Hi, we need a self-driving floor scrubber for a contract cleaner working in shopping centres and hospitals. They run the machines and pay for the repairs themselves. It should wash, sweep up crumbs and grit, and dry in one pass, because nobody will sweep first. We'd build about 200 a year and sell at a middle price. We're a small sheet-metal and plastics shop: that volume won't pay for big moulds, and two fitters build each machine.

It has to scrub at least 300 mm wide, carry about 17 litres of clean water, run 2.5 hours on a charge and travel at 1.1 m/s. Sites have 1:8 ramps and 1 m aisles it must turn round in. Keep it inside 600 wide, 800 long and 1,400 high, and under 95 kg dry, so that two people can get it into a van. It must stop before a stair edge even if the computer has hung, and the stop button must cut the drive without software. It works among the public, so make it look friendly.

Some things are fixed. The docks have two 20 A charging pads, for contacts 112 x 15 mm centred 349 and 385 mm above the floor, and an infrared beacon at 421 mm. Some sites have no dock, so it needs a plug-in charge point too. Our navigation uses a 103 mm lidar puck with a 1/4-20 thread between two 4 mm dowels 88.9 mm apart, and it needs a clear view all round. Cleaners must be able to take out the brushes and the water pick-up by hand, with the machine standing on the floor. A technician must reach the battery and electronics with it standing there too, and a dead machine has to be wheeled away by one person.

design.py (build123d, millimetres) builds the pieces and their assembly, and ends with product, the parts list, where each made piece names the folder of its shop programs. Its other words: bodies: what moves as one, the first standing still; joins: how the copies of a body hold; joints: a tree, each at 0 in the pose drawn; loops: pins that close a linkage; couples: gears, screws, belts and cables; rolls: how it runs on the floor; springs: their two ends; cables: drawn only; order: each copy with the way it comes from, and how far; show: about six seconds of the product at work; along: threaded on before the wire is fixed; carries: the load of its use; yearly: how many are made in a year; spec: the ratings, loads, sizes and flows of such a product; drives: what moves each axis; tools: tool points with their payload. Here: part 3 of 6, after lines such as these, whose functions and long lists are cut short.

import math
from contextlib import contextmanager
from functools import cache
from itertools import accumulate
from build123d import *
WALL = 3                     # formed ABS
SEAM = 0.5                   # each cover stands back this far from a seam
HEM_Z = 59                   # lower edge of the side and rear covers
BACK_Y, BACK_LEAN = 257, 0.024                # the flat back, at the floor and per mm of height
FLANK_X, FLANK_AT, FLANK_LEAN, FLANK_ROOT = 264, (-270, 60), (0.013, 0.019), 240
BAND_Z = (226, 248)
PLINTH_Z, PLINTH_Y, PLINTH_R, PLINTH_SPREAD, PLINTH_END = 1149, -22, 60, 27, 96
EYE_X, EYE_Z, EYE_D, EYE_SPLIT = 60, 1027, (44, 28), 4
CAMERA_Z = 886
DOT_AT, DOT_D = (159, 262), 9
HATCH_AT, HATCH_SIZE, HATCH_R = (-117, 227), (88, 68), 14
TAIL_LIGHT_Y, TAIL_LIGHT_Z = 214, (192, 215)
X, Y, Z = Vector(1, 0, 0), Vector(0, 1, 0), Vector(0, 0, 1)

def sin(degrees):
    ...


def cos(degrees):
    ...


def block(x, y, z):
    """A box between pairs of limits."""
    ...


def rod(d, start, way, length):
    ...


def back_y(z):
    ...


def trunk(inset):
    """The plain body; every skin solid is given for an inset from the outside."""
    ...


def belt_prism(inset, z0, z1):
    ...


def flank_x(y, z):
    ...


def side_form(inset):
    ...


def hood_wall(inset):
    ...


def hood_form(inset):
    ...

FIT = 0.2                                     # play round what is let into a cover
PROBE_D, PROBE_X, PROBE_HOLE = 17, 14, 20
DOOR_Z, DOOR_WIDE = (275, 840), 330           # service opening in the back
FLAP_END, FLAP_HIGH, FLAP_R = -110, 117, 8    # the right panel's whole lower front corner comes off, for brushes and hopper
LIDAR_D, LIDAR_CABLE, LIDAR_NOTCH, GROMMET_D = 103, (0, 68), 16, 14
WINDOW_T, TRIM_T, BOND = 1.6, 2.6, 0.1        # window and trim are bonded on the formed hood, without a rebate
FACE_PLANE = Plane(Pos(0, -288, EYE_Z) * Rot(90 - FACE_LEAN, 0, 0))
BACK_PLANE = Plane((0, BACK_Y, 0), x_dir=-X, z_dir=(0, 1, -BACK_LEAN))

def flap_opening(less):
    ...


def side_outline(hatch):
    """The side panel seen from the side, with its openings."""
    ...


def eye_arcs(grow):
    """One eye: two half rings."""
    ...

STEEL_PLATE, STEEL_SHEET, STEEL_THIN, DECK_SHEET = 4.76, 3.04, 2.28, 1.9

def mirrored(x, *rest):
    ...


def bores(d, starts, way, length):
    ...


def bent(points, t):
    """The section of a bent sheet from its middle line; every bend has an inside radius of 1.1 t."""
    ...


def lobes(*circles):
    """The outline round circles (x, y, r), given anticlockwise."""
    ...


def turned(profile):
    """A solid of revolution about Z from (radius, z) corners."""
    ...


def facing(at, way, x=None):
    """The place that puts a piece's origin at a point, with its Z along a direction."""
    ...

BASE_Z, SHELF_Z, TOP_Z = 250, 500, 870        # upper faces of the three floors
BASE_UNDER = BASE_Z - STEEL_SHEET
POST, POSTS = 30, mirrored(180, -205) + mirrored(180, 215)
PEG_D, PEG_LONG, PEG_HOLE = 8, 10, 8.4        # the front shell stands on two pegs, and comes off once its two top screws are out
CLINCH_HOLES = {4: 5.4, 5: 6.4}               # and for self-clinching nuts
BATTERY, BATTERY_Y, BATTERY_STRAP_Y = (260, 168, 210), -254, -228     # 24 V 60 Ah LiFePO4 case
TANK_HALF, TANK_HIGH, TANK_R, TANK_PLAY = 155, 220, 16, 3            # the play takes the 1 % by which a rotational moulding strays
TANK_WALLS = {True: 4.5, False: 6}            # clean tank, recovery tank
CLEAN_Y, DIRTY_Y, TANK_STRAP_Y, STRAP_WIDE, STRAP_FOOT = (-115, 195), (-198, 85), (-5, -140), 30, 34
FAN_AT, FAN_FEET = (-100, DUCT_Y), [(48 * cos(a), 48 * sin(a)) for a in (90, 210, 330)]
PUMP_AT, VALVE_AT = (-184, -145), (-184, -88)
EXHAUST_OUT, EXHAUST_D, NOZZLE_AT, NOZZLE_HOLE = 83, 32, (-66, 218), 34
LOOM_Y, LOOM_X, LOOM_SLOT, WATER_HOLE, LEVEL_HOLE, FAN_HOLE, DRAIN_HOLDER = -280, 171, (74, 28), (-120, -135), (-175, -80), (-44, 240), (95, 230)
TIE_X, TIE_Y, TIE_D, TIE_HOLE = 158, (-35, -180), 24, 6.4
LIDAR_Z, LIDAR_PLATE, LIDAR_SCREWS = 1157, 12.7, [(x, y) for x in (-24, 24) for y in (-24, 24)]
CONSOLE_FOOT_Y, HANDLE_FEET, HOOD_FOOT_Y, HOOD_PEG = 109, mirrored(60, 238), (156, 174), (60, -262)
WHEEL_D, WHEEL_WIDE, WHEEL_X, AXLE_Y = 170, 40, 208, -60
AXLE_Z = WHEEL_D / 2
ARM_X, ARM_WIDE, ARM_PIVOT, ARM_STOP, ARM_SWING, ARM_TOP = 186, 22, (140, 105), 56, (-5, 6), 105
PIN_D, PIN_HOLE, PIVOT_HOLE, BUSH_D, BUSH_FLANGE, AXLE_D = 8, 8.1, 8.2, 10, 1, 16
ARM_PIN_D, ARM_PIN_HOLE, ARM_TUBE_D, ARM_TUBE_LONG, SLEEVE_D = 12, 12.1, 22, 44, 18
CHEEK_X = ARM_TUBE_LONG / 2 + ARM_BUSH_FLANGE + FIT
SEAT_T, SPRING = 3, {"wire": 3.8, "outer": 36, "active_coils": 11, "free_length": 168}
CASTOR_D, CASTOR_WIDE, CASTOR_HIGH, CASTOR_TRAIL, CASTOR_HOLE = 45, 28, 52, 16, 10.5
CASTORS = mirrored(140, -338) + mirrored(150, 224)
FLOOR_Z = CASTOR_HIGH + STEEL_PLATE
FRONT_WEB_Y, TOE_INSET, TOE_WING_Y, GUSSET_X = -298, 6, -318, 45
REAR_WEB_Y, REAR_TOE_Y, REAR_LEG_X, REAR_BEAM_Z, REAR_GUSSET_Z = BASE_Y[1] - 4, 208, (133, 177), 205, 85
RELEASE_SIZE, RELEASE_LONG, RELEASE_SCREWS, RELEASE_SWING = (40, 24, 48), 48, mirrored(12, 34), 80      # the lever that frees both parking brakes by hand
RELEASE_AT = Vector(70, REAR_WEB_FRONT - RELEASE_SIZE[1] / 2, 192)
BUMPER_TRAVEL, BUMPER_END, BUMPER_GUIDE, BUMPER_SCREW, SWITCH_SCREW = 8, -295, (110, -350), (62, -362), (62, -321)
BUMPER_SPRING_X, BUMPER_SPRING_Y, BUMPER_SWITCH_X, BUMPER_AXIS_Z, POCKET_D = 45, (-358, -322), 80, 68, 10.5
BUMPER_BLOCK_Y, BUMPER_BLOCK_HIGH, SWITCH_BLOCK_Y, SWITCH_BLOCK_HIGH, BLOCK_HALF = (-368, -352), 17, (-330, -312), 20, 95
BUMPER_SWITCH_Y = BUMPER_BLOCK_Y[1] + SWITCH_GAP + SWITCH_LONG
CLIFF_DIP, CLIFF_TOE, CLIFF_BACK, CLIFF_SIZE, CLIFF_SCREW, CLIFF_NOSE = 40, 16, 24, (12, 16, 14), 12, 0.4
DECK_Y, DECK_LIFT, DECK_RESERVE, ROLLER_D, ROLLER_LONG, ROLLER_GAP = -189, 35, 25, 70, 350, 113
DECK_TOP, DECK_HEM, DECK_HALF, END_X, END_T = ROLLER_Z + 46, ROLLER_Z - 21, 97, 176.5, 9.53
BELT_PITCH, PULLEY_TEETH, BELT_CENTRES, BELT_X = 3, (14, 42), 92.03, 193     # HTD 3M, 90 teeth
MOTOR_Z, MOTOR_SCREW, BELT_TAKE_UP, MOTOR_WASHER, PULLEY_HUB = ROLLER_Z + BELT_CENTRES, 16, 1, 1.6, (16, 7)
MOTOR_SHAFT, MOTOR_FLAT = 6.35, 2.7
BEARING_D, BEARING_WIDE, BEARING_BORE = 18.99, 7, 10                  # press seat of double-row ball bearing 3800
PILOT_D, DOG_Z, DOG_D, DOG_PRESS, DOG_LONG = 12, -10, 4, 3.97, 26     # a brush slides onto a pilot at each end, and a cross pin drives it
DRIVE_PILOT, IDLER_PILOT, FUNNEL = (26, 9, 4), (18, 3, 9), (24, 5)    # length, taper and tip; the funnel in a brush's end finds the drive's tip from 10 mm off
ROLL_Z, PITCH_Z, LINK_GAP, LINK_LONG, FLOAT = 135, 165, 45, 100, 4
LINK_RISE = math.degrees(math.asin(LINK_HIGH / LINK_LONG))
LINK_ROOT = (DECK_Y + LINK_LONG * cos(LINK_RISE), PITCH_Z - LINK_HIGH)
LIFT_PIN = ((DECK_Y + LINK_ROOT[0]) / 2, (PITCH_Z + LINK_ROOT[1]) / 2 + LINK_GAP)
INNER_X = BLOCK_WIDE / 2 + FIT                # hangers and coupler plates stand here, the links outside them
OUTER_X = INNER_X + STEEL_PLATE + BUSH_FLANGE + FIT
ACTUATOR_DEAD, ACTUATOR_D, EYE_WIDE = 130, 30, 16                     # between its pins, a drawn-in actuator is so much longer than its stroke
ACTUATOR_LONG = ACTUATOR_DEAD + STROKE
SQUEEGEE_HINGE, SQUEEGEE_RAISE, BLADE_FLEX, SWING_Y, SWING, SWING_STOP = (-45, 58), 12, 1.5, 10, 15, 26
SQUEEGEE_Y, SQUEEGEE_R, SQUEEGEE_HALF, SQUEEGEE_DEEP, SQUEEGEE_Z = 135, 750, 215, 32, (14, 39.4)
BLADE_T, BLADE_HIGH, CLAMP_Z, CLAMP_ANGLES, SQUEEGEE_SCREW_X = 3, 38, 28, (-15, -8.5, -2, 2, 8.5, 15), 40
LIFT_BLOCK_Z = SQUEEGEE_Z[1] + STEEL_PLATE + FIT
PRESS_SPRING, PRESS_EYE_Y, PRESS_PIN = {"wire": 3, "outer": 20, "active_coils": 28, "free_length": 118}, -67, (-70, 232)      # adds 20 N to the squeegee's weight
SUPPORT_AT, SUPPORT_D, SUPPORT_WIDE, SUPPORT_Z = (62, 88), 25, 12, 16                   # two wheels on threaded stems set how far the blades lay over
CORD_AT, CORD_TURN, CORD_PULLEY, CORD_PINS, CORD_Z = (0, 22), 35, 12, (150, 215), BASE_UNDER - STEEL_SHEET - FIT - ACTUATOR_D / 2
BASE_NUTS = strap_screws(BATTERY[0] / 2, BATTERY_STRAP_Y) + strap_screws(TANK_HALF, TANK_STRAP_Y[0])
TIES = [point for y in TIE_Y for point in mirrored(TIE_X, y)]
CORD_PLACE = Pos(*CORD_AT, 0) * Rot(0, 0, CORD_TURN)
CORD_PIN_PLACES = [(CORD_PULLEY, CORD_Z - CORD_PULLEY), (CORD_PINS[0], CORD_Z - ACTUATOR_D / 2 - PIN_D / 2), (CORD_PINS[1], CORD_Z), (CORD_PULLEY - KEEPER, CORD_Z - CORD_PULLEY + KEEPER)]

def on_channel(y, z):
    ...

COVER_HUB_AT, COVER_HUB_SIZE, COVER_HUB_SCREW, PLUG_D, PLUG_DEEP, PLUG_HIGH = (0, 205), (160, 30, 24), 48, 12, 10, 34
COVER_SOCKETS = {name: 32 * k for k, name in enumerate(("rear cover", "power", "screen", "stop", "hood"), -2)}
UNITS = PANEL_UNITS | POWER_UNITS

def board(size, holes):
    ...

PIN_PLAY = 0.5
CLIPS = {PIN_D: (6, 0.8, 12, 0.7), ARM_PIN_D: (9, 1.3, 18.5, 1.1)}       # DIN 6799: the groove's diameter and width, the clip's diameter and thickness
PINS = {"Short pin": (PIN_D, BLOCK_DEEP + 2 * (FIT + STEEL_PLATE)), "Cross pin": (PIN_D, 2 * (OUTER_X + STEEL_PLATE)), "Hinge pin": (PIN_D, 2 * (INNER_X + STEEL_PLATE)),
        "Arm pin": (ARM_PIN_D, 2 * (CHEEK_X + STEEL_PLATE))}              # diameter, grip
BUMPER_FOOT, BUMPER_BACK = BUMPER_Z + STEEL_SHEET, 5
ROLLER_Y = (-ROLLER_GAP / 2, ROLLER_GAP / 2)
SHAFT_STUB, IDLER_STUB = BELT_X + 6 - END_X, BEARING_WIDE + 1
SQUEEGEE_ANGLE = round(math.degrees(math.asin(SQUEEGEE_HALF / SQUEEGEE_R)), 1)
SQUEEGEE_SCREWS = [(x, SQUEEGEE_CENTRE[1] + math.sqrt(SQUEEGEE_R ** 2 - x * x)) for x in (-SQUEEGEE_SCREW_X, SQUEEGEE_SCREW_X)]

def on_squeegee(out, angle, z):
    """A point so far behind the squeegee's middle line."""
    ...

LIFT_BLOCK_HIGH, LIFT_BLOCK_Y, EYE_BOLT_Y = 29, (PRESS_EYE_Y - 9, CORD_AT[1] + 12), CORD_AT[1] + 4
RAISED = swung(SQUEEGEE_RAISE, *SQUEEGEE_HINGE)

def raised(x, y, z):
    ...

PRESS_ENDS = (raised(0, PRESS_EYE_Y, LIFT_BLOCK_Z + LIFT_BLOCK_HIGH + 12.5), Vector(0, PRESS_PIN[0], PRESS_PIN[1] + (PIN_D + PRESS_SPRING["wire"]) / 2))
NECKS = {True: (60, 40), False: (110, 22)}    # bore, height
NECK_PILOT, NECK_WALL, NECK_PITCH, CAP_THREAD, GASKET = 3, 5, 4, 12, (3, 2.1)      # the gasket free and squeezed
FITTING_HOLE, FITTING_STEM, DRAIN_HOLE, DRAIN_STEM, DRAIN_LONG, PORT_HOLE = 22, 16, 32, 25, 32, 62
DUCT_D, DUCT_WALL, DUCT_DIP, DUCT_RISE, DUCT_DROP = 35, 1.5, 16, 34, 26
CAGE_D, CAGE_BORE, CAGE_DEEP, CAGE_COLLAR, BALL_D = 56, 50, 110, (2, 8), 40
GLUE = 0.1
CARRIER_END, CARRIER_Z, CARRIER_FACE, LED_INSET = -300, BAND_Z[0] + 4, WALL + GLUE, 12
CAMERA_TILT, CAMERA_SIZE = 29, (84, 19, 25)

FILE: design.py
CAMERA_PLANE = Plane(Pos(0, -335, CAMERA_Z - 8) * Rot(90 + CAMERA_TILT, 0, 0))


def make_camera_hood():
    wide, high, deep = CAMERA_SIZE
    with BuildPart() as part:
        with BuildSketch(CAMERA_PLANE):
            RectangleRounded(wide + 14, high + 12, 9)
        with BuildSketch(Plane.XZ.offset(310)):
            with Locations((0, CAMERA_Z - 1)):
                RectangleRounded(wide + 36, 54, 11)
        loft()
        add(trunk(-BOND), mode=Mode.SUBTRACT)
        with BuildSketch(CAMERA_PLANE.offset(-1)):
            RectangleRounded(wide + 5, high + 5, 6)
        extrude(amount=-deep - 3.5)
        with BuildSketch(CAMERA_PLANE.offset(1)):
            SlotOverall(wide + 0.6, high + 0.6)
        extrude(amount=-deep - 2.5, mode=Mode.SUBTRACT)
        with BuildSketch(CAMERA_PLANE.offset(-deep)):
            RectangleRounded(18, 11, 3)      # passes a USB plug
            with Locations(mirrored(22.5, 0)):
                Circle(1.7)
        extrude(amount=-6, mode=Mode.SUBTRACT)
    return part.part


EYE_BOARD, EYE_BOARD_Z, EYE_BOSSES = (190, 50), -15, [(EYE_X - 29, 0), (EYE_X + 29, -19), (EYE_X + 29, 19)]
EYE_HOLES = [point for boss in EYE_BOSSES for point in mirrored(*boss)]


def make_left_eye():
    """A light guide, built on the plane of the face: its half rings stand flush in the window, and it carries the LED board."""
    outside, inside = (FACE_PLANE.to_local_coords(hood_wall(inset)) for inset in (-BOND - WINDOW_T - 0.2, WALL + GLUE))
    with BuildPart() as rings:
        with BuildSketch(Plane.XY.offset(-8)):
            with Locations((EYE_X, 0)):
                add(eye_arcs(0))
        extrude(amount=14)
        add(outside, mode=Mode.INTERSECT)
    with BuildPart() as part:
        with BuildSketch(Plane.XY.offset(-8)):
            with Locations((EYE_X, 0)):
                RectangleRounded(72, EYE_BOARD[1] + 6, 5)
        extrude(amount=8)
        add(inside, mode=Mode.INTERSECT)
        add(rings.part)
        add(bores(7, [(*p, EYE_BOARD_Z) for p in EYE_BOSSES], Z, -7.5 - EYE_BOARD_Z))
        add(bores(2.3, [(*p, EYE_BOARD_Z) for p in EYE_BOSSES], Z, 8.5), mode=Mode.SUBTRACT)
    return part.part


def make_right_eye():
    with BuildPart() as part:
        mirror(make_left_eye(), Plane.YZ)
    return part.part


def make_eye_board():
    return board(EYE_BOARD, EYE_HOLES)


COLLAR_TOP, FIN = 1167, (24, 108, 1167)       # the fin stays under the lidar's window
LIDAR_HIGH, LIDAR_THREAD, LIDAR_DOWELS = 71.7, 6.35, mirrored(88.9 / 2, 0)       # the puck's standard mount, 1/4-20 between two 4 mm dowels
LIDAR_SINK, LIDAR_SCREW_LONG, DOWEL_PRESS = 13, 19.05, 3.97
LIDAR_TOP = LIDAR_Z + LIDAR_HIGH


def make_lidar_plate():
    """z = 0 is its underside."""
    with BuildPart() as part:
        add(rod(LIDAR_D - 1, (0, 0, 0), Z, LIDAR_PLATE))
        add(bores(5, [(*p, 0) for p in LIDAR_SCREWS], Z, LIDAR_PLATE) + bores(DOWEL_PRESS, [(*p, 0) for p in LIDAR_DOWELS], Z, LIDAR_PLATE), mode=Mode.SUBTRACT)
        add([rod(6.6, (0, 0, 0), Z, LIDAR_PLATE), Solid.make_cone(LIDAR_SINK / 2, 0, LIDAR_SINK / 2)], mode=Mode.SUBTRACT)
    return part.part


def make_lidar_collar():
    """A ring round the lidar's foot, with a fin over its cable; both are open below."""
    half, end, top = FIN
    with BuildPart() as part:
        with BuildSketch(Plane.YZ) as side:
            Polygon((40, PLINTH_Z), (end + 8, PLINTH_Z), (end - 14, top), (40, COLLAR_TOP - 0.5), align=None)
            fillet(side.vertices().group_by(Axis.Y)[-1], 14)
        extrude(amount=half, both=True)
        fillet([e for e in part.edges() if abs(abs(e.center().X) - half) < 0.1 and e.center().Z > PLINTH_Z + 5 and e.center().Y > 45], 4)
        add(rod(LIDAR_D + 7, (0, 0, PLINTH_Z), Z, COLLAR_TOP - PLINTH_Z))
        add(hood_form(-BOND), mode=Mode.SUBTRACT)
        add([rod(LIDAR_D + 2, (0, 0, PLINTH_Z), Z, 40), block((-half + 3, half - 3), (56, end - 20), (PLINTH_Z - 1, top - 2.5))], mode=Mode.SUBTRACT)
        add(block((-LIDAR_NOTCH / 2, LIDAR_NOTCH / 2), (48, 60), (PLINTH_Z - 1, COLLAR_TOP - 2.5)), mode=Mode.SUBTRACT)
    return part.part


def make_hood_foot():
    """Bonded behind the hood's front rim; its two pegs stand in grommets of the top plate."""
    (x, y), low, seat = HOOD_PEG, TOP_Z + 55, TOP_Z + 2
    with BuildPart() as part:
        add(block((-x - 10, x + 10), (-340, -280), (low, low + 30)))
        add(hood_wall(WALL + 7), mode=Mode.SUBTRACT)
        add(block((-x, x), (-340, y - 18), (low, low + 6)))
        for at in (x, -x):
            with BuildSketch(Plane.YZ.offset(at)):
                Polygon((-340, low), (y, low), (y, low + 12), (y - 30, low + 30), (-340, low + 30), align=None)
            extrude(amount=5, both=True)
        add(hood_wall(WALL + GLUE), mode=Mode.INTERSECT)
        peg = turned([(0, -14), (2.5, -14), (4.6, -9), (4.6, 0), (7, 0), (7, low + 12 - seat), (0, low + 12 - seat)])
        add([peg.moved(Pos(*p, seat)) for p in mirrored(x, y)])
    return part.part


def tail_light(way):
    with BuildPart() as part:
        add(block((way * 160, way * 260), (TAIL_LIGHT_Y, 300), TAIL_LIGHT_Z))
        add(trunk(-BOND - 2), mode=Mode.INTERSECT)
        add(trunk(-BOND), mode=Mode.SUBTRACT)
    return part.part


def make_left_tail_light():
    return tail_light(1)


def make_right_tail_light():
    return tail_light(-1)


# the flap over the charging socket, on the plane of the flank
HATCH_PIN, KNUCKLE, SOCKET_AT, SOCKET_DEEP, SOCKET_REACH, MAGNET_AT = (-HATCH_SIZE[0] / 2 + 15, -7), 12, (4, -17), 24.5, 11, (32, 22)
GRIP_GAP, GRIP_BEVEL = 3, 2                   # its free edge stands back from the seam, and is bevelled underneath for a fingertip


def make_hatch():
    x, z = HATCH_PIN
    with BuildPart() as part:
        with BuildSketch():
            with Locations((-GRIP_GAP / 2, 0)):
                RectangleRounded(HATCH_SIZE[0] - GRIP_GAP, HATCH_SIZE[1], HATCH_R)
        extrude(amount=-3.4)
        chamfer(part.edges().group_by(Axis.Z)[0], GRIP_BEVEL)
        add([block((x - 3, x + 3), (-KNUCKLE, KNUCKLE), (z, -2)), rod(6, (x, -KNUCKLE, z), Y, 2 * KNUCKLE), rod(9, (*MAGNET_AT, -2), -Z, 4)])
        add([rod(2.4, (x, -20, z), Y, 40), rod(6.2, (*MAGNET_AT, -6), Z, 3)], mode=Mode.SUBTRACT)
    return part.part


def make_socket_box():
    (wide, high), (x, z), back = HATCH_SIZE, HATCH_PIN, -WALL - GLUE
    with BuildPart() as part:
        with BuildSketch(Plane.XY.offset(back)):
            RectangleRounded(wide + 22, high + 18, HATCH_R + 6)
        extrude(amount=-2)
        with BuildSketch(Plane.XY.offset(back)):
            RectangleRounded(wide + 12, high + 8, HATCH_R)
        extrude(amount=-SOCKET_DEEP - 2 - back)
        with BuildSketch():
            RectangleRounded(wide + 8, high + 4, HATCH_R - 2)
        extrude(amount=-SOCKET_DEEP, mode=Mode.SUBTRACT)
        for y in (KNUCKLE + 0.3, -KNUCKLE - 6.3):
            add([block((x - 3, x + 3), (y, y + 6), (-SOCKET_DEEP - 1, z)), rod(6, (x, y, z), Y, 6)])
        add(rod(9, (*MAGNET_AT, -6), -Z, SOCKET_DEEP - 5))
        add([rod(2.1, (x, -20, z), Y, 40), rod(4, (x, 20, z), Y, 40), rod(6.2, (*MAGNET_AT, -6), -Z, 3), rod(20.4, (*SOCKET_AT, -10), -Z, 30)], mode=Mode.SUBTRACT)
    return part.part


# the flap in the right flank: three magnets hold it, and it is pulled off by its lower edge
FLAP_PLANE = Plane((-flank_x(FLAP_END, HEM_Z), FLAP_END, HEM_Z), x_dir=(-FLANK_LEAN[0], -1, 0), z_dir=(-1, *FLANK_LEAN))
RAIL_LONG, RAIL_LAP, RAIL_FOOT = 118, 17, 7
FLAP_MAGNETS = [(RAIL_LONG - 10, FLAP_HIGH - 9), (10, FLAP_HIGH - 10), (9, RAIL_FOOT + 9)]

def make_flap():
    """It carries on the panel's flank and bevel, up to the skirt."""
    with BuildPart() as corner:
        add(side_form(0))
        extrude(side_outline(True) & flap_opening(SEAM), 300, dir=X, mode=Mode.INTERSECT)
        add(side_form(WALL), mode=Mode.SUBTRACT)
    with BuildPart() as part:
        mirror(corner.part, Plane.YZ)
        add(bores(6.2, [FLAP_PLANE.from_local_coords((*p, 1)) for p in FLAP_MAGNETS], -FLAP_PLANE.z_dir, WALL + 2), mode=Mode.SUBTRACT)
    return part.part


def make_flap_rail():
    """Bonded behind the opening's top and rear edges."""
    lap, top = RAIL_LAP, FLAP_HIGH + RAIL_LAP
    with BuildPart() as part:
        with BuildSketch(Plane.XY.offset(-WALL - 0.05)) as outline:
            Polygon((-lap, RAIL_FOOT), (lap, RAIL_FOOT), (lap, FLAP_HIGH - lap), (RAIL_LONG, FLAP_HIGH - lap), (RAIL_LONG, top), (-lap, top), align=None)
            fillet(outline.vertices(), 4)
            with Locations(FLAP_MAGNETS):
                Circle(3.1, mode=Mode.SUBTRACT)
        extrude(amount=-WALL)
    return part.part


# the service door, on the plane of the back
DOOR_V = [z * math.hypot(1, BACK_LEAN) for z in DOOR_Z]
DOOR_HINGES, HINGE_SCREW, HINGE_T = (DOOR_V[0] + 70, DOOR_V[1] - 70), (13, 13), 5
LOCK_AT, HANDLE_AT = (-DOOR_WIDE / 2 + 26, sum(DOOR_V) / 2), (70, 915)
DOOR_VENTS = [(x, DOOR_V[1] - 40 - 22 * k) for x in (-65, 65) for k in range(3)]      # let the electronics' warm air out

BRACKET_GAP = 0.1      # to the rear cover, for the bracket's powder coat


def make_handle_bracket():
    """Takes the pull on the handle from behind the rear cover to the top plate."""
    t, top = STEEL_SHEET, HANDLE_AT[1] + 14
    inside = lambda z: (back_y(z) - WALL - BRACKET_GAP - t / 2, z)
    with BuildPart() as part:
        with BuildSketch(Plane.YZ):
            add(bent([(HANDLE_FEET[0][1] - 11, TOP_Z + t / 2), inside(TOP_Z + t / 2), inside(top)], t))
        extrude(amount=HANDLE_AT[0] + 15, both=True)
        add(bores(6.5, [(*p, TOP_Z) for p in HANDLE_FEET], Z, t), mode=Mode.SUBTRACT)
        add(bores(5.5, mirrored(HANDLE_AT[0], back_y(HANDLE_AT[1]), HANDLE_AT[1]), -BACK_PLANE.z_dir, 10), mode=Mode.SUBTRACT)
    return part.part


def make_door():
    with BuildPart() as part:
        with BuildSketch():
            with Locations((0, sum(DOOR_V) / 2)):
                RectangleRounded(DOOR_WIDE - 3, DOOR_V[1] - DOOR_V[0] - 3, 19)
            with Locations(LOCK_AT):
                Circle(9.6, mode=Mode.SUBTRACT)
            with Locations(DOOR_VENTS):
                SlotOverall(100, 8, mode=Mode.SUBTRACT)
            with Locations([(DOOR_WIDE / 2 - HINGE_SCREW[0], v + dv) for v in DOOR_HINGES for dv in (-HINGE_SCREW[1], HINGE_SCREW[1])]):
                Circle(2.25, mode=Mode.SUBTRACT)
        extrude(amount=-WALL)
    return part.part


def make_door_stop():
    """Bonded behind the opening's edge: the door shuts on it and the lock's cam turns behind it."""
    with BuildPart() as part:
        with BuildSketch(Plane.XY.offset(-WALL - 0.05)):
            with Locations((-DOOR_WIDE / 2 - 6, LOCK_AT[1])):
                RectangleRounded(32, 300, 4)
        extrude(amount=-WALL)
    return part.part


# ---------------------------------------------------------------- bought parts, modelled to their outer sizes
PITCH = {3: 0.5, 4: 0.7, 5: 0.8, 6: 1, 8: 1.25, 10: 1.5, 12: 1.75}


def solid(*parts, less=()):
    with BuildPart() as part:
        add(list(parts))
        if less:
            add(list(less), mode=Mode.SUBTRACT)
    return part.part


def tube(outer, bore, z0, z1):
    return turned([(bore / 2, z0), (outer / 2, z0), (outer / 2, z1), (bore / 2, z1)])


def hexagon(across, z0, z1):
    with BuildPart() as part:
        with BuildSketch(Plane.XY.offset(z0)):
            RegularPolygon(across / 2, 6, major_radius=False)
        extrude(amount=z1 - z0)
    return part.part


def button_screw(d, length):
    head, high, key = {3: (5.7, 1.65, 2), 4: (7.6, 2.2, 2.5), 5: (9.5, 2.75, 3), 6: (10.5, 3.3, 4)}[d]
    return solid(turned([(0, -length), (d / 2 - 0.5, -length), (d / 2, 0.5 - length), (d / 2, 0), (head / 2, 0), (head / 2, 0.15 * high), (0.4 * head, 0.6 * high), (0.22 * head, high), (0, high)]), less=[hexagon(key, 0.4 * high, high)])


def thumb_screw(d, length):
    head, high, disc = 4 * d, 2.3 * d, 0.8 * d
    return turned([(0, -length), (d / 2 - 0.5, -length), (d / 2, 0.5 - length), (d / 2, 0), (d, 0), (d, high - disc), (head / 2, high - disc), (head / 2, high), (0, high)])


def lidar_screw():
    r = LIDAR_THREAD / 2
    return solid(turned([(0, -LIDAR_SCREW_LONG), (r, -LIDAR_SCREW_LONG), (r, r - LIDAR_SINK / 2), (LIDAR_SINK / 2, 0), (0, 0)]), less=[hexagon(4, -2.5, 0)])


def clinch_nut(d, across):
    return solid(tube(across, d, 0, 2), tube(CLINCH_HOLES[d], d, -0.9, 0))


def cap_screw(length):
    return solid(rod(8, (0, 0, 0), -Z, length), rod(13, (0, 0, 0), Z, 8), less=[hexagon(6, 4, 8)])


def set_screw(d, length):
    return solid(rod(d, (0, 0, 0), -Z, length), less=[hexagon(d / 2, -min(d / 2, 0.4 * length), 0)])


def nut(d, across, high):
    return solid(hexagon(across, 0, high), less=[rod(d, (0, 0, 0), Z, high)])


def lock_nut(d, across, high, top):
    return solid(nut(d, across, high), turned([(d / 2, high), (0.47 * across, high), (0.4 * across, top), (d / 2, top)]))


def e_clip(pin):
    root, _, outer, t = CLIPS[pin]
    return solid(tube(outer, root, 0, t), less=[block((0, outer), (-0.44 * root, 0.44 * root), (0, t))])


def flanged_bush(bore, outer, long, flange, t):
    """z = 0 is under its flange."""
    r = bore / 2 + 0.03
    return turned([(r, t - long), (outer / 2, t - long), (outer / 2, 0), (flange / 2, 0), (flange / 2, t), (r, t)])


def case(wide, high, deep, holes=(), d=4):
    """A unit in a box that stands on z = 0, with tapped holes in its foot."""
    with BuildPart() as part:
        with BuildSketch():
            RectangleRounded(wide, high, 3)
        extrude(amount=deep)
        chamfer(part.edges().group_by(Axis.Z)[-1], 1.5)
        for x, y in holes:
            add(rod(d, (x, y, 0), Z, 9), mode=Mode.SUBTRACT)
    return part.part


def tapped(d, places, start=0, end=9):
    return [{"male": False, "d": d, "pitch": PITCH[d], "from": [x, y, start], "to": [x, y, end]} for x, y in places]


def thread(male, d, pitch, start, end):
    return [{"male": male, "d": d, "pitch": pitch, "from": [0, 0, start], "to": [0, 0, end]}]


HUB_GAP, HUB_RIM, HUB_STUD = WHEEL_X - ARM_X - ARM_WIDE / 2, WHEEL_D / 2 - 11, 19


HUB_FERRULE = 24


def hub_stator():
    """z = 0 is the shoulder on the arm; the wheel lies toward +Z. The leads leave through the axle, and the brake's release cable through a ferrule toward -X."""
    axle = turned([(4, -ARM_WIDE - HUB_STUD), (6, -ARM_WIDE - HUB_STUD), (6, 1 - ARM_WIDE), (7.98, 1 - ARM_WIDE), (7.98, 0), (11, 0), (11, HUB_GAP + 7), (60, HUB_GAP + 7), (60, HUB_GAP + WHEEL_WIDE - 7), (0, HUB_GAP + WHEEL_WIDE - 7), (0, 0), (4, 0)])
    return solid(axle, rod(8, (-8, 0, HUB_GAP / 2), -X, HUB_FERRULE - 8), less=[block((7, 9), (-8, 8), (-ARM_WIDE, -3))])


def release_housing():
    """The lever's pin lies along X at the origin; its back is screwed to the rear leg's beam."""
    wide, deep, high = RELEASE_SIZE
    holes = bores(4, [(x, deep / 2, z) for x, z in RELEASE_SCREWS], -Y, 9)
    body = solid(block((-wide / 2, wide / 2), (-deep / 2, deep / 2), (-10, high)), less=[block((-4.1, 4.1), (-deep, deep), (-11, 8)), *holes])
    return solid(body, rod(6, (-5, 0, 0), X, 10))


def release_lever():
    """It hangs down while the brakes work; pulled up, it latches and stands out of the rear cover's arch."""
    return solid(rod(14, (-4, 0, 0), X, 8), block((-4, 4), (-5, 5), (-RELEASE_LONG, 0)), rod(14, (-18, 0, -RELEASE_LONG), X, 36), less=[rod(6.1, (-5, 0, 0), X, 10)])


def hub_rotor():
    z0, z1 = HUB_GAP, HUB_GAP + WHEEL_WIDE
    return turned([(11.05, z0), (HUB_RIM, z0), (HUB_RIM, z1), (HUB_RIM - 3, z1), (HUB_RIM - 4, z1 - 1.5), (52, z1 - 1.5), (47, z1 + 1), (0, z1 + 1), (0, z1 - 6.8), (60.5, z1 - 6.8), (60.5, z0 + 6.8), (11.05, z0 + 6.8)])


def tyre():
    with BuildPart() as part:
        add(tube(WHEEL_D, 2 * HUB_RIM, HUB_GAP, HUB_GAP + WHEEL_WIDE))
        fillet([e for e in part.edges().filter_by(GeomType.CIRCLE) if e.radius > HUB_RIM + 1], 8)
    return part.part


CASTOR_AXLE = CASTOR_D / 2 - CASTOR_HIGH


def castor_stem():
    return turned([(0, -22), (4, -22), (4, -3), (10, -3), (10, 0), (5, 0), (5, 17), (0, 17)])


def castor_fork():
    axle = (0, CASTOR_TRAIL, CASTOR_AXLE)
    return solid(rod(CASTOR_D - 3, Vector(axle) - X * 5.5, X, 11), rod(11, (0, 0, -3.1), -Z, 24), less=[rod(8.1, (0, 0, 0), -Z, 22.1), rod(6.1, Vector(axle) - X * 10, X, 20)])


def castor_wheel():
    with BuildPart() as part:
        add(bores(CASTOR_D, [(x, CASTOR_TRAIL, CASTOR_AXLE) for x in (-CASTOR_WIDE / 2, 5.7)], X, CASTOR_WIDE / 2 - 5.7))
        fillet([e for e in part.edges().filter_by(GeomType.CIRCLE) if abs(e.center().X) > 10], 7)
        add(rod(6, (-6, CASTOR_TRAIL, CASTOR_AXLE), X, 12))
    return part.part


SUPPORT_FORK = SUPPORT_D / 2 + 3.5


def support_fork():
    """The axle lies along X at the origin."""
    half = SUPPORT_WIDE / 2
    fork = solid(block((-half - 2.5, half + 2.5), (-7, 7), (-5, SUPPORT_FORK)), less=[block((-half - 0.3, half + 0.3), (-8, 8), (-6, SUPPORT_D / 2 + 1))])
    return solid(fork, rod(5, (-half - 1, 0, 0), X, SUPPORT_WIDE + 2), rod(6, (0, 0, SUPPORT_FORK), Z, 22))


def support_wheel():
    with BuildPart() as part:
        add(rod(SUPPORT_D, (-SUPPORT_WIDE / 2, 0, 0), X, SUPPORT_WIDE))
        fillet(part.edges().filter_by(GeomType.CIRCLE), 3)
        add(rod(5.1, (-SUPPORT_WIDE, 0, 0), X, 2 * SUPPORT_WIDE), mode=Mode.SUBTRACT)
    return part.part


def eye(z, r):
    return solid(rod(2 * r, (-EYE_WIDE / 2, 0, z), X, EYE_WIDE), less=[rod(PIN_HOLE, (-20, 0, z), X, 40)])


def actuator_housing(stroke):
    """The rear pin lies along X at the origin; the rod points to +Z."""
    nose = ACTUATOR_DEAD + stroke - 25
    return solid(eye(0, 9), block((-7, 7), (-7, 7), (5, 14)), turned([(0, 13), (ACTUATOR_D / 2, 13), (ACTUATOR_D / 2, nose - 7), (11, nose), (7.05, nose), (7.05, 70), (0, 70)]))


def actuator_rod(stroke):
    return solid(eye(ACTUATOR_DEAD + stroke, 8), rod(14, (0, 0, 71), Z, ACTUATOR_DEAD + stroke - 76))


MOTOR_HOLES = [(x, y) for x in (-MOTOR_SCREW, MOTOR_SCREW) for y in (-MOTOR_SCREW, MOTOR_SCREW)]


def brush_motor():
    """Its face is z = 0, the shaft points to +Z."""
    bore = MOTOR_SHAFT / 2 + 0.05
    return solid(turned([(0, -95), (26, -95), (28.5, -92), (28.5, 0), (12.5, 0), (12.5, 2), (bore, 2), (bore, -70.1), (0, -70.1)]), less=bores(4, [(*p, 0) for p in MOTOR_HOLES], -Z, 9))


def motor_shaft():
    return solid(rod(MOTOR_SHAFT, (0, 0, -70), Z, 70 + SHAFT_STUB), less=[block((MOTOR_FLAT, 5), (-4, 4), (3, SHAFT_STUB))])


def pitch_r(teeth):
    return teeth * BELT_PITCH / math.tau


PULLEY_TIPS = [pitch_r(teeth) - 0.38 for teeth in PULLEY_TEETH]
HUB_SCREW_Z = -6 - PULLEY_HUB[1] / 2


def motor_pulley():
    """Its flanges guide the belt; its set screw is in the hub."""
    r, bore = PULLEY_TIPS[0], MOTOR_SHAFT / 2
    wheel = turned([(bore, -6), (r + 2.5, -6), (r + 2.5, -5), (r, -5), (r, 5), (r + 2.5, 5), (r + 2.5, 6), (bore, 6)])
    return solid(wheel, tube(PULLEY_HUB[0], MOTOR_SHAFT, -6 - PULLEY_HUB[1], -6), less=[rod(4, (0, 0, HUB_SCREW_Z), X, PULLEY_HUB[0])])


def roller_pulley():
    """Without flanges, so that the guard fits under it."""
    return solid(tube(2 * PULLEY_TIPS[1], BEARING_BORE, -6, 6), less=[rod(5, (0, 0, 0), X, 30)])


def toothed_belt():
    with BuildPart() as part:
        with BuildSketch():
            for grow, mode in ((1.2, Mode.ADD), (-0.36, Mode.SUBTRACT)):
                add(lobes((0, 0, pitch_r(PULLEY_TEETH[1]) + grow), (BELT_CENTRES, 0, pitch_r(PULLEY_TEETH[0]) + grow)), mode=mode)
        extrude(amount=4.5, both=True)
    return part.part


def brush():
    """Each end has a funnel, a bore for a pilot and a slot for the driving pin, so that it can be turned round."""
    with BuildPart() as part:
        with BuildSketch():
            Circle(ROLLER_D / 2)
            with PolarLocations(0, 16):
                Polygon((19, -1), (40, -4.5), (40, 4.5), (19, 1), align=None, mode=Mode.SUBTRACT)
        extrude(amount=ROLLER_LONG / 2, both=True)
        for way in (1, -1):
            slot = block((-DOG_LONG / 2 - 1, DOG_LONG / 2 + 1), (-DOG_D / 2 - 0.2, DOG_D / 2 + 0.2), (way * END_X, way * (END_X + DOG_Z - DOG_D / 2 - 1)))
            funnel = Solid.make_cone(FUNNEL[0] / 2, PILOT_D / 2, FUNNEL[1], Plane((0, 0, way * ROLLER_LONG / 2), z_dir=-Z * way))
            for cut in (rod(PILOT_D + 0.2, (0, 0, way * END_X), -Z * way, DRIVE_PILOT[0] + 0.5), funnel, slot):
                add(cut, mode=Mode.SUBTRACT)
    return part.part


def battery():
    return solid(case(*BATTERY), *bores(16, mirrored(60, -50, BATTERY[2] - 1), Z, 7), rod(12, (-100, -50, BATTERY[2] - 1), Z, 7))


def pump():
    return solid(case(44, 44, 50, mirrored(12, 0)), rod(40, (0, 0, 49), Z, 70), rod(9, (0, 20, 14), Y, 6), rod(9, (20, 10, 36), X, 6))


def valve():
    return solid(case(40, 24, 30, mirrored(12, 0)), rod(22, (0, 0, 29), Z, 32))


FAN_HIGH, FAN_MOUNT, EXHAUST_Z = 172, 15, 84


def fan():
    """z = 0 is its foot; it draws in at the top and blows down through the elbow at its back."""
    body = turned([(0, 0), (56, 0), (56, 20), (46, 24), (46, 92), (63, 98), (63, 140), (50, 150), (DUCT_D / 2, 152), (DUCT_D / 2, FAN_HIGH), (15, FAN_HIGH), (15, 110), (0, 110)])
    elbow = lambda d, over: [rod(d, (0, 0, 120), Y, EXHAUST_OUT), rod(d + 1, (0, EXHAUST_OUT, EXHAUST_Z), Z, 120 + over - EXHAUST_Z)]
    return solid(solid(body, *elbow(EXHAUST_D - 5, 17)), less=[*bores(4, [(*p, 0) for p in FAN_FEET], Z, 12), *elbow(EXHAUST_D - 9, 14)])


def grommet(bore, hole, flange, wall, squeeze):
    """Drawn free. z = 0 is the wall's outside, and a bead snaps in behind the wall."""
    r, back = hole / 2 + squeeze, -wall - 0.6
    return turned([(bore / 2, back - 2.4), (hole / 2 - 0.3, back - 2.4), (hole / 2 + 1, back - 0.3), (r, back), (r, 0.2), (flange / 2, 0.2), (flange / 2, 2), (bore / 2, 2)])


def slot_grommet():
    with BuildPart() as part:
        for grow, z0, z1 in ((5, 0, 2), (0.2, -STEEL_SHEET - 0.2, 0), (1.6, -STEEL_SHEET - 2, -STEEL_SHEET - 0.2), (-4, -9, 9)):
            with BuildSketch(Plane.XY.offset(z0)):
                SlotOverall(LOOM_SLOT[0] + grow, LOOM_SLOT[1] + grow)
            extrude(amount=z1 - z0, mode=Mode.ADD if grow > 0 else Mode.SUBTRACT)
    return part.part


def neck(clean):
    """Spun into its hole in the tank, whose outside is z = 0."""
    bore, high = NECKS[clean]
    r = bore / 2
    return turned([(r, -4), (r + NECK_PILOT, -4), (r + NECK_PILOT, 0), (r + 10, 0), (r + 10, 3), (r + NECK_WALL, 3), (r + NECK_WALL, high), (r, high)])


def screw_cap(clean):
    """z = 0 is the neck's rim. The filler's cap is vented, to let air in as the pump draws."""
    r, roof = NECKS[clean][0] / 2 + NECK_WALL, GASKET[1]
    with BuildPart() as part:
        add(turned([(0, roof), (r, roof), (r, -CAP_THREAD), (r + 4, -CAP_THREAD), (r + 4, roof + 2), (r + 3, roof + 3), (0, roof + 3)]))
        add(block((4 - r, r - 4), (-4, 4), (roof + 2, roof + 21)))
        fillet(part.edges().filter_by(Axis.Y).group_by(Axis.Z)[-1], 10)
        if clean:
            add(rod(2, (0, 12, 0), Z, 10), mode=Mode.SUBTRACT)
    return part.part


def gasket(clean):
    """Drawn free; it is pushed into its cap."""
    bore = NECKS[clean][0]
    return tube(bore + 2 * NECK_WALL + 0.6, bore, 0, GASKET[0])


def neck_thread(male, clean):
    bore, high = NECKS[clean]
    return thread(male, bore + 2 * NECK_WALL, NECK_PITCH, *((high - CAP_THREAD - 4, high) if male else (-CAP_THREAD, GASKET[1])))


def duct_sleeve():
    """Drawn free. z = 0 is the cage's top; the float seals on its lower end."""
    bore, r, low = DUCT_D / 2 - 0.5, CAGE_BORE / 2 + 0.6, -CAGE_COLLAR[1] - DUCT_DIP - 3
    return turned([(bore, low), (r - 1.5, low), (r, low + 3), (r, 0), (r + 5, 0), (r + 5, 2), (bore, 2)])


def nozzle():
    """Snaps into the base, whose top is z = 0, and blows at the floor."""
    r, bore = NOZZLE_HOLE / 2, EXHAUST_D / 2 - 3
    return turned([(bore, -40), (r - 1.5, -40), (r - 1.5, -8), (r + 1, -STEEL_SHEET - 0.5), (r + 0.2, -STEEL_SHEET - 0.2), (r + 0.2, 0), (r + 3, 0), (r + 3, 2), (bore + 2, 2), (bore + 2, 22), (bore, 22)])


def cable_tie():
    """Its barb is pushed up through the base, whose underside is z = 0."""
    ring = tube(TIE_D, TIE_D - 2.4, -2.5, 2.5).moved(Pos(0, 0, -TIE_D / 2 - 0.5) * Rot(90, 0, 0))
    r, top = TIE_HOLE / 2 - 0.1, STEEL_SHEET + 0.1
    barb = turned([(0, -1.2), (5, -1.2), (5, 0), (r, 0), (r, top), (r + 0.5, top), (r - 1, top + 4), (0, top + 4)])
    return solid(ring, barb - block((-1.6, 1.6), (-5, 5), (0, top + 4)))


def tank_fitting(head, high, reach, stem=FITTING_STEM, wall=TANK_WALLS[False]):
    """Its barbed stem is pushed through a grommet; z = 0 is the tank's outside."""
    r, barb = stem / 2, -wall - 3.1
    return turned([(0, -reach), (r - 1, -reach), (r - 1, barb - 3.4), (r + 0.7, barb - 0.4), (r + 0.7, barb), (r, barb), (r, 2), (head / 2, 2), (head / 2, high), (0, high)])


def panel_part(d, collar, high, reach, head=()):
    """Its collar stands on z = 0 and its threaded body passes through the panel."""
    return turned([(0, -reach), (d / 2, -reach), (d / 2, 0), (collar / 2, 0), (collar / 2, high), *head, (0, head[-1][1] if head else high)])


def cover_hub():
    """Each socket has another key, so that no plug fits the wrong one; the keys are not drawn"""
    high = COVER_HUB_SIZE[2]
    return solid(case(*COVER_HUB_SIZE, mirrored(COVER_HUB_SCREW, 0)), less=bores(PLUG_D, [(x, 0, high) for x in COVER_SOCKETS.values()], -Z, PLUG_DEEP + 1))


def cover_plug():
    """z = 0 is the socket's mouth."""
    r = PLUG_D / 2
    return turned([(0, -PLUG_DEEP), (r - 0.5, -PLUG_DEEP), (r, 0.5 - PLUG_DEEP), (r, 0), (r + 2, 0), (r + 2, 14), (r + 1, 15), (r + 1, PLUG_HIGH - 8), (r - 2, PLUG_HIGH), (0, PLUG_HIGH)])


def shell_peg():
    """z = 0 is its shoulder; its stud points to -Z."""
    r = PEG_D / 2
    return solid(turned([(0, -6), (2.5, -6), (2.5, 0), (r, 0), (r, PEG_LONG - 5), (r - 1.5, PEG_LONG), (0, PEG_LONG)]), less=[hexagon(3, PEG_LONG - 3, PEG_LONG)])


def twin_probe():
    with BuildPart() as part:
        with BuildSketch(Plane.XY.offset(-WALL - 1)):
            SlotOverall(52, 24)
        extrude(amount=-13)
        add(bores(PROBE_D, mirrored(PROBE_X, 0, -WALL - 4), Z, WALL + 6))
        chamfer(part.edges().group_by(Axis.Z)[-1], 1)
    return part.part


def depth_camera():
    with BuildPart() as part:
        with BuildSketch():
            SlotOverall(*CAMERA_SIZE[:2])
        extrude(amount=-CAMERA_SIZE[2])
        add(bores(3, mirrored(22.5, 0, -CAMERA_SIZE[2]), Z, 6) + bores(9, [(x, 0, 0) for x in (-30, -12, 8, 28)], -Z, 0.6), mode=Mode.SUBTRACT)
    return part.part


LIDAR_CAP = 11


def lidar_seal():
    """Drawn free; it keeps drips out of the gap between collar and lidar."""
    return tube(LIDAR_D + 1.9, LIDAR_D - 0.9, COLLAR_TOP - 2.5, COLLAR_TOP)


def lidar_base():
    return solid(rod(LIDAR_D, (0, 0, 0), Z, COLLAR_TOP - LIDAR_Z), less=[rod(LIDAR_THREAD, (0, 0, 0), Z, 7.1), *bores(4.1, [(*p, 0) for p in LIDAR_DOWELS], Z, 5.5)])


def cliff_sensor():
    """It looks along -Z, and is screwed on by two ears."""
    wide, high, deep = CLIFF_SIZE
    ears = block((-wide / 2, wide / 2), (-CLIFF_SCREW - 4, CLIFF_SCREW + 4), (0, 2))
    return solid(case(wide, high, deep), ears, less=[rod(8, (0, 0, 0), Z, 0.6), *bores(3.2, [(0, v, 0) for v in (-CLIFF_SCREW, CLIFF_SCREW)], Z, 2)])


def cliff_dome():
    """A thin dome on the holder's nose, which keeps spray off the sensor; z = 0 is its rim."""
    r, high, wall = DOT_D / 2 - 0.2, 2.5, 0.7
    ball = (r ** 2 + high ** 2) / (2 * high)
    with BuildPart() as part:
        with Locations((0, 0, high - ball)):
            Sphere(ball)
            Sphere(ball - wall, mode=Mode.SUBTRACT)
        split(bisect_by=Plane.XY)
    return part.part


def led_strip():
    return solid(belt_prism(LED_INSET - 2, BAND_Z[0] + 7, BAND_Z[0] + 17), less=[belt_prism(LED_INSET, BAND_Z[0], BAND_Z[1]), block((-300, 300), (CARRIER_END - 2, 100), (0, 300))])


HINGE_HOLES = [(HINGE_SCREW[0], y) for y in (-HINGE_SCREW[1], HINGE_SCREW[1])]


def hinge_leaf(inner):
    """The pin lies along Y at z = HINGE_T; the leaf reaches toward +X."""
    spans = [(-7.9, 7.9)] if inner else [(-20, -8), (8, 20)]
    knuckles = [shape for y0, y1 in spans for shape in (rod(2 * HINGE_T, (0, y0, HINGE_T), Y, y1 - y0), block((0, 6), (y0, y1), (0, HINGE_T)))]
    leaf = solid(block((HINGE_T + 0.2, 20), (-20, 20), (0, HINGE_T)), *knuckles, less=bores(4, [(*p, 0) for p in HINGE_HOLES], Z, HINGE_T))
    pin = rod(4.06 if inner else 4, (0, -10, HINGE_T), Y, 20)
    return solid(leaf, less=[pin]) if inner else solid(leaf, pin)


CAM_Z = -2 * WALL - 0.5


def latch_knob():
    return solid(rod(12, (0, 0, 5), -Z, 19.1), block((-4, 4), (-16, 16), (4.1, 18)), block((-4, 4), (-4, 4), (-17, -14)), less=[rod(4, (0, 0, -17), Z, 10)])


def latch_cam():
    return solid(block((-22, 8), (-8, 8), (-17, -14.1)), block((-22, -19), (-8, 8), (-15, CAM_Z)), block((-40, -19), (-8, 8), (CAM_Z - 2.5, CAM_Z)), less=[block((-4.05, 4.05), (-4.05, 4.05), (-18, -13))])


def bow_handle():
    with BuildPart() as part:
        with BuildLine(Plane.XZ) as path:
            FilletPolyline((-HANDLE_AT[0], 0), (-HANDLE_AT[0], 34), (HANDLE_AT[0], 34), (HANDLE_AT[0], 0), radius=16)
        with BuildSketch():
            with Locations((-HANDLE_AT[0], 0)):
                Circle(6)
        sweep(path=path.line)
        add(bores(5, mirrored(HANDLE_AT[0], 0, 0), Z, 12), mode=Mode.SUBTRACT)
    return part.part


def eye_bolt():
    return solid(rod(5, (0, 0, 0), -Z, 10), rod(10, (0, 0, 0), Z, 4), rod(16, (0, -2, 10), Y, 4), less=[rod(8, (0, -6, 10.5), Y, 12)])


def unit_holes(name):
    return mirrored(UNITS[name][0][0] / 2 - 10, 0)


def panel_unit(name):
    return case(*UNITS[name][0], unit_holes(name))


def unit_threads(name):
    return tapped(4, unit_holes(name))


# ---------------------------------------------------------------- where every copy goes, in the order of assembly
PLACES, BODIES, JOINS, ORDER = {}, {"frame": []}, [], []
OPEN = [ORDER]
HERE = Location()


def listed(v):
    return [round(c, 4) + 0.0 for c in Vector(v)]


def out_of(place):
    return Plane(place).z_dir


def note(name, place, body="frame"):
    """Gives a copy its place and its body, and returns its name."""
    PLACES.setdefault(name, []).append(place)
    BODIES.setdefault(body, []).append(copy := f"{name}-{len(PLACES[name])}")
    return copy


def step(copies, way, travel, **more):
    OPEN[-1].append({"put": copies, **({"from": listed(way), "travel": travel} if way is not None else {}), **more})


def put(name, place=HERE, way=Z, travel=40, body="frame", join=(), **more):
    """One copy in a step of its own; join lists (other copy, kind)."""
    step([copy := note(name, place, body)], way if OPEN[-1] else None, travel, **more)
    JOINS.extend([copy, other, kind] for other, kind in join)
    return copy


def drive(name, places, travel=25, body="frame"):
    """Screws, each along its own axis."""
    ways = {}
    for place in places:
        ways.setdefault(tuple(listed(out_of(place))), []).append(note(name, place, body))
    for way, copies in ways.items():
        step(copies, way, travel)
    return [copy for copies in ways.values() for copy in copies]


def down(points, z):
    return [Pos(*p[:2], z) for p in points]


def up(points, z):
    return [facing((*p[:2], z), -Z) for p in points]


def clinch(places, sheet, size=5, body="frame"):
    """Self-clinching nuts, pressed into the far side of a sheet."""
    JOINS.extend([copy, sheet, "press"] for copy in drive(f"Clinch nut M{size}", places, 6, body))


@contextmanager
def aside(name, way, travel, **more):
    """What is put together inside is then fitted as one."""
    OPEN.append([])
    yield
    steps = OPEN.pop()
    OPEN[-1].append({"group": name, "steps": steps})
    step(["@" + name], way, travel, **more)


def pin(name, middle, way, clip_from, body="frame", further=0, lifted=0):
    """A headed pin that comes from one side, and its clip; lifted: it is first brought up so far from below."""
    (d, grip), way = PINS[name], Vector(way)
    head = facing(Vector(middle) + way * (grip / 2), way, -Vector(clip_from))
    copy = put(name, head, None, body=body, path=[listed(way * (grip + 8)), [0, 0, -lifted]]) if lifted else put(name, head, way, grip + 6 + further, body)
    put("Clip" if d == PIN_D else "Arm clip", head * Pos(0, 0, -grip - PIN_PLAY - CLIPS[d][3] - 0.03), clip_from, d + 8, body)
    return copy


def spacers(place, way, body="frame"):
    """Two sleeves that centre an eye on a cross pin; the place's X is the pin."""
    for side in (1, -1):
        put("Spacer", place * facing((side * (EYE_WIDE / 2 + 0.1), 0, 0), X * side), way, 30, body)


def placed(name, piece):
    return [place * piece for place in PLACES[name]]


SIDES = ((1, "left"), (-1, "right"))
# Screws into metal get medium threadlocker; what is glued to a cover is bonded with methacrylate, windows with tape

# the welded chassis
BASE = put("Base plate")
clinch(up(BASE_NUTS, BASE_UNDER) + down(mirrored(ARM_X, AXLE_Y), BASE_Z), BASE)
WELD = [(BASE, "weld")]
for x in (ARM_X + CHEEK_X, -ARM_X - CHEEK_X - STEEL_PLATE):
    put("Wheel cheek", Pos(x, 0, 0), -Z, join=WELD)
for x in (INNER_X, -INNER_X - STEEL_PLATE):
    put("Lift hanger", Pos(x, 0, 0), -Z, join=WELD)
put("Cord channel", CORD_PLACE, -Z, join=WELD)
FRONT_LEG = put("Front leg", HERE, -Z, join=WELD)
REAR_LEG = put("Rear leg", HERE, -Z, join=WELD)
for x in (ARM_X - CHEEK_X - STEEL_PLATE, CHEEK_X - ARM_X):
    put("Rear gusset", Pos(x, 0, 0), None, join=[*WELD, (REAR_LEG, "weld")], path=[[0, -40, 0], [0, 0, -170]])
for side, _ in SIDES:
    put("Gusset", Pos(side * GUSSET_X, 0, 0), -Z, 130, join=[*WELD, (FRONT_LEG, "weld")])
for x in (OUTER_X, -OUTER_X - STEEL_PLATE):
    put("Actuator post", Pos(x, 0, 0), join=WELD)
TANK_STOP, BATTERY_STOP = TANK_PLAY - 2, BATTERY[1] / 2 + 1      # the tanks' walls draw in toward the foot
put("Battery stop", Pos(0, BATTERY_Y - BATTERY_STOP, BASE_Z) * Rot(0, 0, 180), join=WELD)
for x, y, turn in ((-80, BATTERY_Y + BATTERY_STOP, 0), (80, CLEAN_Y[0] - TANK_STOP, 180), (88, CLEAN_Y[1] + TANK_STOP, 0)):
    put("Stop angle", Pos(x, y, BASE_Z) * Rot(0, 0, turn), join=WELD)

for k, (x, y) in enumerate(CASTORS, 1):
    at = Pos(x, y, CASTOR_HIGH)
    step([note("Castor stem", at), note("Castor fork", at, f"castor {k}"), note("Castor wheel", at, f"castor wheel {k}")], -Z, 25)
put("Cable grommet", Pos(*WATER_HOLE, BASE_Z), travel=10, join=[(BASE, "press")])
for at in down(mirrored(LOOM_X, LOOM_Y), BASE_Z):
    put("Loom grommet", at, travel=10, join=[(BASE, "press")])
for at in down(TIES, BASE_UNDER):
    put("Cable tie", at, -Z, 10, join=[(BASE, "snap")])
drive("Nut M10", down(CASTORS, FLOOR_Z), 15)
drive("Lower post", down(POSTS, BASE_Z))
drive("Screw M8x20", up(POSTS, BASE_UNDER))
for name, (x, y) in (("Pump", PUMP_AT), ("Water valve", VALVE_AT)):
    put(name, Pos(x, y, BASE_Z))
    drive("Screw M4x8", up([(x - 12, y), (x + 12, y)], BASE_UNDER))

# the bumper
with aside("switch block", -Y, 60):
    put("Switch block")
    for name, y in (("Bumper switch", BUMPER_SWITCH_Y), ("Switch nut", SWITCH_BLOCK_Y[0])):
        drive(name, [facing(at, -Y, X) for at in mirrored(BUMPER_SWITCH_X, y, BUMPER_AXIS_Z)])
drive("Screw M4x25", down(mirrored(*SWITCH_SCREW), FLOOR_Z + SWITCH_BLOCK_HIGH), 28)
for x, y in mirrored(BUMPER_SPRING_X, BUMPER_SPRING_Y[0]):
    put("Bumper spring", facing((x, y, BUMPER_AXIS_Z), Y), -Y)
with aside("bumper", -Y, 60):
    BUMPER_BAR = put("Bumper bar", body="bumper")
    put("Bumper", body="bumper", join=[(BUMPER_BAR, "glue")])
    STRIKER = put("Bumper block", body="bumper")
    for at in mirrored(BUMPER_SWITCH_X, BUMPER_BLOCK_Y[1], BUMPER_AXIS_Z):
        put("Magnet", facing(at, -Y), Y, 10, "bumper", [(STRIKER, "glue")])
    drive("Screw M3x20", down(mirrored(*BUMPER_SCREW), BUMPER_FOOT + BUMPER_BLOCK_HIGH), body="bumper")
drive("Guide screw", down(mirrored(*BUMPER_GUIDE), FLOOR_Z), 12)

# the squeegee's cord lift
CORD_X, CORD_Y = Plane(CORD_PLACE).x_dir, Plane(CORD_PLACE).y_dir
cord_drive = CORD_PLACE * facing((0, CORD_PINS[1], CORD_Z), -Y, X)
step([note("Cord actuator housing", cord_drive), note("Cord actuator rod", cord_drive, "squeegee rod")], -Z, 60)
put("Cord pulley", facing(on_channel(*CORD_PIN_PLACES[0]), CORD_X), -Z, body="cord pulley")
for k, (y, z) in enumerate(CORD_PIN_PLACES):
    if k in (0, 2):
        spacers(CORD_PLACE * Pos(0, y, z), -Z)
    for side, _ in SIDES:
        put("Washer M8", facing(on_channel(y, z) + CORD_X * side * (OUTER_X + STEEL_SHEET + 0.05), CORD_X * side), CORD_X * side, 6)
    pin("Cross pin", on_channel(y, z), CORD_X, -CORD_Y if k == 3 else -Z, further=70 * (k == 2))
put("Exhaust nozzle", Pos(*NOZZLE_AT, BASE_Z), travel=45, join=[(BASE, "press")])

# the brake release
step([note("Release housing", Pos(RELEASE_AT)), note("Release lever", Pos(RELEASE_AT), "brake release")], -Z, 70)

drive("Screw M4x12", [facing((RELEASE_AT.X + x, REAR_WEB_Y, RELEASE_AT.Z + z), Y) for x, z in RELEASE_SCREWS], 16)

# the sprung wheel modules
for side, name in SIDES:
    x, arm, out = side * ARM_X, f"{name} arm", X * side
    put("Spring seat", facing((x, AXLE_Y, BASE_UNDER), -Z), -Z)
    drive("Screw M5x10", up([(x, AXLE_Y)], BASE_UNDER - SEAT_T - 1))
    put("Wheel spring", Pos(x, AXLE_Y, ARM_TOP + SEAT_T), -Z)
    with aside(f"{name} wheel module", -Z, 130):
        link_arm = put("Wheel arm", Pos(x, 0, 0), body=arm)
        pivot = put("Pivot tube", facing((x, *ARM_PIVOT), out), out, 36, arm, [(link_arm, "press")])
        for way in (1, -1):
            put("Arm bush", facing((x + way * ARM_TUBE_LONG / 2, *ARM_PIVOT), X * way), X * way, 14, arm, [(pivot, "press")])
        put("Spring seat", Pos(x, AXLE_Y, ARM_TOP), body=arm)
        drive("Screw M5x10", down([(x, AXLE_Y)], ARM_TOP + SEAT_T + 1), body=arm)
        hub = facing((x + side * ARM_WIDE / 2, AXLE_Y, AXLE_Z), out, -Y)
        step([note("Hub stator", hub, arm), note("Hub rotor", hub, f"{name} wheel"), note("Tyre", hub, f"{name} wheel")], out, 50)
        for piece, z in (("Washer M12", 0), ("Nut M12", 2.5)):
            drive(piece, [hub * facing((0, 0, -ARM_WIDE - z), -Z)], body=arm)
        drive("Set screw M6x12", [hub * facing((7 + 12, 0, -ARM_WIDE / 2), X)], body=arm)
        put("Stop sleeve", facing((x - CHEEK_X + FIT, ARM_PIVOT[0], ARM_PIVOT[1] + ARM_STOP), X), -out, 40)
    for z in (0, ARM_STOP):
        pin("Arm pin", (x, ARM_PIVOT[0], ARM_PIVOT[1] + z), -out, Y, lifted=ARM_PIVOT[1] + z)

# the squeegee
RAISED_X, RAISED_Y, RAISED_Z = Plane(RAISED).x_dir, Plane(RAISED).y_dir, out_of(RAISED)
with aside("squeegee", -Z, 60):
    with aside("swing plate", None, 0):
        SWING_PLATE = put("Swing plate", RAISED, body="squeegee")
        put("Hose spigot", RAISED * Pos(0, SQUEEGEE_Y, SQUEEGEE_Z[1] + STEEL_PLATE), RAISED_Z, body="squeegee", join=[(SWING_PLATE, "weld")])
    CHANNEL = put("Squeegee body", RAISED, -RAISED_Z, body="squeegee")
    for a in (SQUEEGEE_ANGLE - 0.5, 0.5 - SQUEEGEE_ANGLE):
        put("End seal", RAISED * Pos(on_squeegee(0, a, SQUEEGEE_Z[0])) * Rot(0, 0, -a), -RAISED_Z, 10, "squeegee", [(CHANNEL, "glue")])
    drive("Thumb screw M5x16", [RAISED * p for p in down(SQUEEGEE_SCREWS, SQUEEGEE_Z[1] + STEEL_PLATE)], body="squeegee")
    for way, name in ((-1, "Front"), (1, "Rear")):
        put(f"{name} blade", RAISED, RAISED_Y * way, 20, "squeegee")
        put(f"{name} clamp", RAISED, RAISED_Y * way, 20, "squeegee")
        face = way * (SQUEEGEE_DEEP / 2 + BLADE_T + DECK_SHEET)
        drive("Screw M4x12", [RAISED * facing(on_squeegee(face, a, CLAMP_Z), (way * sin(a), way * cos(a), 0)) for a in CLAMP_ANGLES], 16, "squeegee")
    for (_, name), at in zip(SIDES, mirrored(*SUPPORT_AT)):
        with aside(f"{name} support", -RAISED_Z, 25):
            axle = RAISED * Pos(*at, SUPPORT_Z)
            step([note("Support fork", axle, "squeegee"), note("Support wheel", axle, f"{name} support")], None, 0)
            drive("Nut M6", [RAISED * Pos(*at, SQUEEGEE_Z[1] - 3)], 20, "squeegee")
        drive("Nut M6", [RAISED * Pos(*at, SQUEEGEE_Z[1] + STEEL_PLATE)], 15, "squeegee")
    with aside("lift block", RAISED_Z, 20):
        put("Lift block", RAISED, body="squeegee arm")
        for piece, y in (("Screw M6x35", SWING_Y - SWING_STOP), ("Eye bolt", EYE_BOLT_Y), ("Eye bolt", PRESS_EYE_Y)):      # the screw's tip is the swing's stop
            drive(piece, [RAISED * Pos(0, y, LIFT_BLOCK_Z + LIFT_BLOCK_HIGH)], 40, "squeegee arm")
    pin("Short pin", raised(0, SWING_Y, SQUEEGEE_Z[1] + PINS["Short pin"][1] / 2), -RAISED_Z, RAISED_X, "squeegee arm")
pin("Hinge pin", (0, *SQUEEGEE_HINGE), X, -Z)
put("Squeegee spring", facing(PRESS_ENDS[0], PRESS_ENDS[1] - PRESS_ENDS[0], Y), Z, 5)
pin("Hinge pin", (0, *PRESS_PIN), X, Y)

# the parallel links of the deck, and their actuator
for side, name in SIDES:
    put("Coupler", Pos(side * (INNER_X + STEEL_PLATE / 2), DECK_Y, PITCH_Z) * Rot(90, 0, 0), X * side, 10, "carrier")
    for z, body in ((0, f"{name} lower link"), (LINK_GAP, f"{name} upper link")):
        with aside(f"{name} link {z}", X * side, 20):
            at = Pos(side * (OUTER_X + STEEL_PLATE / 2), DECK_Y, PITCH_Z + z) * Rot(-LINK_RISE, 0, 0)
            bar = put("Lift link", at, body=body)
            for y in (0, LINK_LONG):
                put("Bush", at * facing((-side * STEEL_PLATE / 2, y, 0), -X * side), -X * side, 10, body, [(bar, "press")])
            if z:
                put("Plain bush", at * facing((0, LINK_LONG / 2, 0), X), X, 10, body, [(bar, "press")])
for z in (0, LINK_GAP):
    pin("Cross pin", (0, LINK_ROOT[0], LINK_ROOT[1] + z), X, Y)
ACTUATOR_PIN = (0, LIFT_PIN[0], LIFT_PIN[1] + ACTUATOR_LONG)
deck_drive = facing(ACTUATOR_PIN, -Z, X)
step([note("Actuator housing", deck_drive, "deck actuator"), note("Actuator rod", deck_drive, "deck rod")], Z, 220)
spacers(Pos(0, *LIFT_PIN), -Z, "left upper link")
pin("Cross pin", (0, *LIFT_PIN), X, Z, "left upper link")
spacers(Pos(*ACTUATOR_PIN), Z, "deck actuator")
pin("Cross pin", ACTUATOR_PIN, X, Z, "deck actuator")

# the brush deck
DECK = Pos(0, DECK_Y, 0)
ROLLERS = [(k, name, DECK_Y + y) for k, (name, y) in enumerate(zip(("front", "rear"), ROLLER_Y), 1)]


def fit_stub(name, plate, at, roller):
    """A bearing, of the sealed stainless kind, and the shaft that is pressed into it."""
    inward = -out_of(at)
    step([outer := note("Bearing outer ring", at, "deck"), inner := note("Bearing inner ring", at, roller)], inward, 10)
    JOINS.append([outer, plate, "press"])
    return put(name, at, inward, 26, roller, [(inner, "press")])
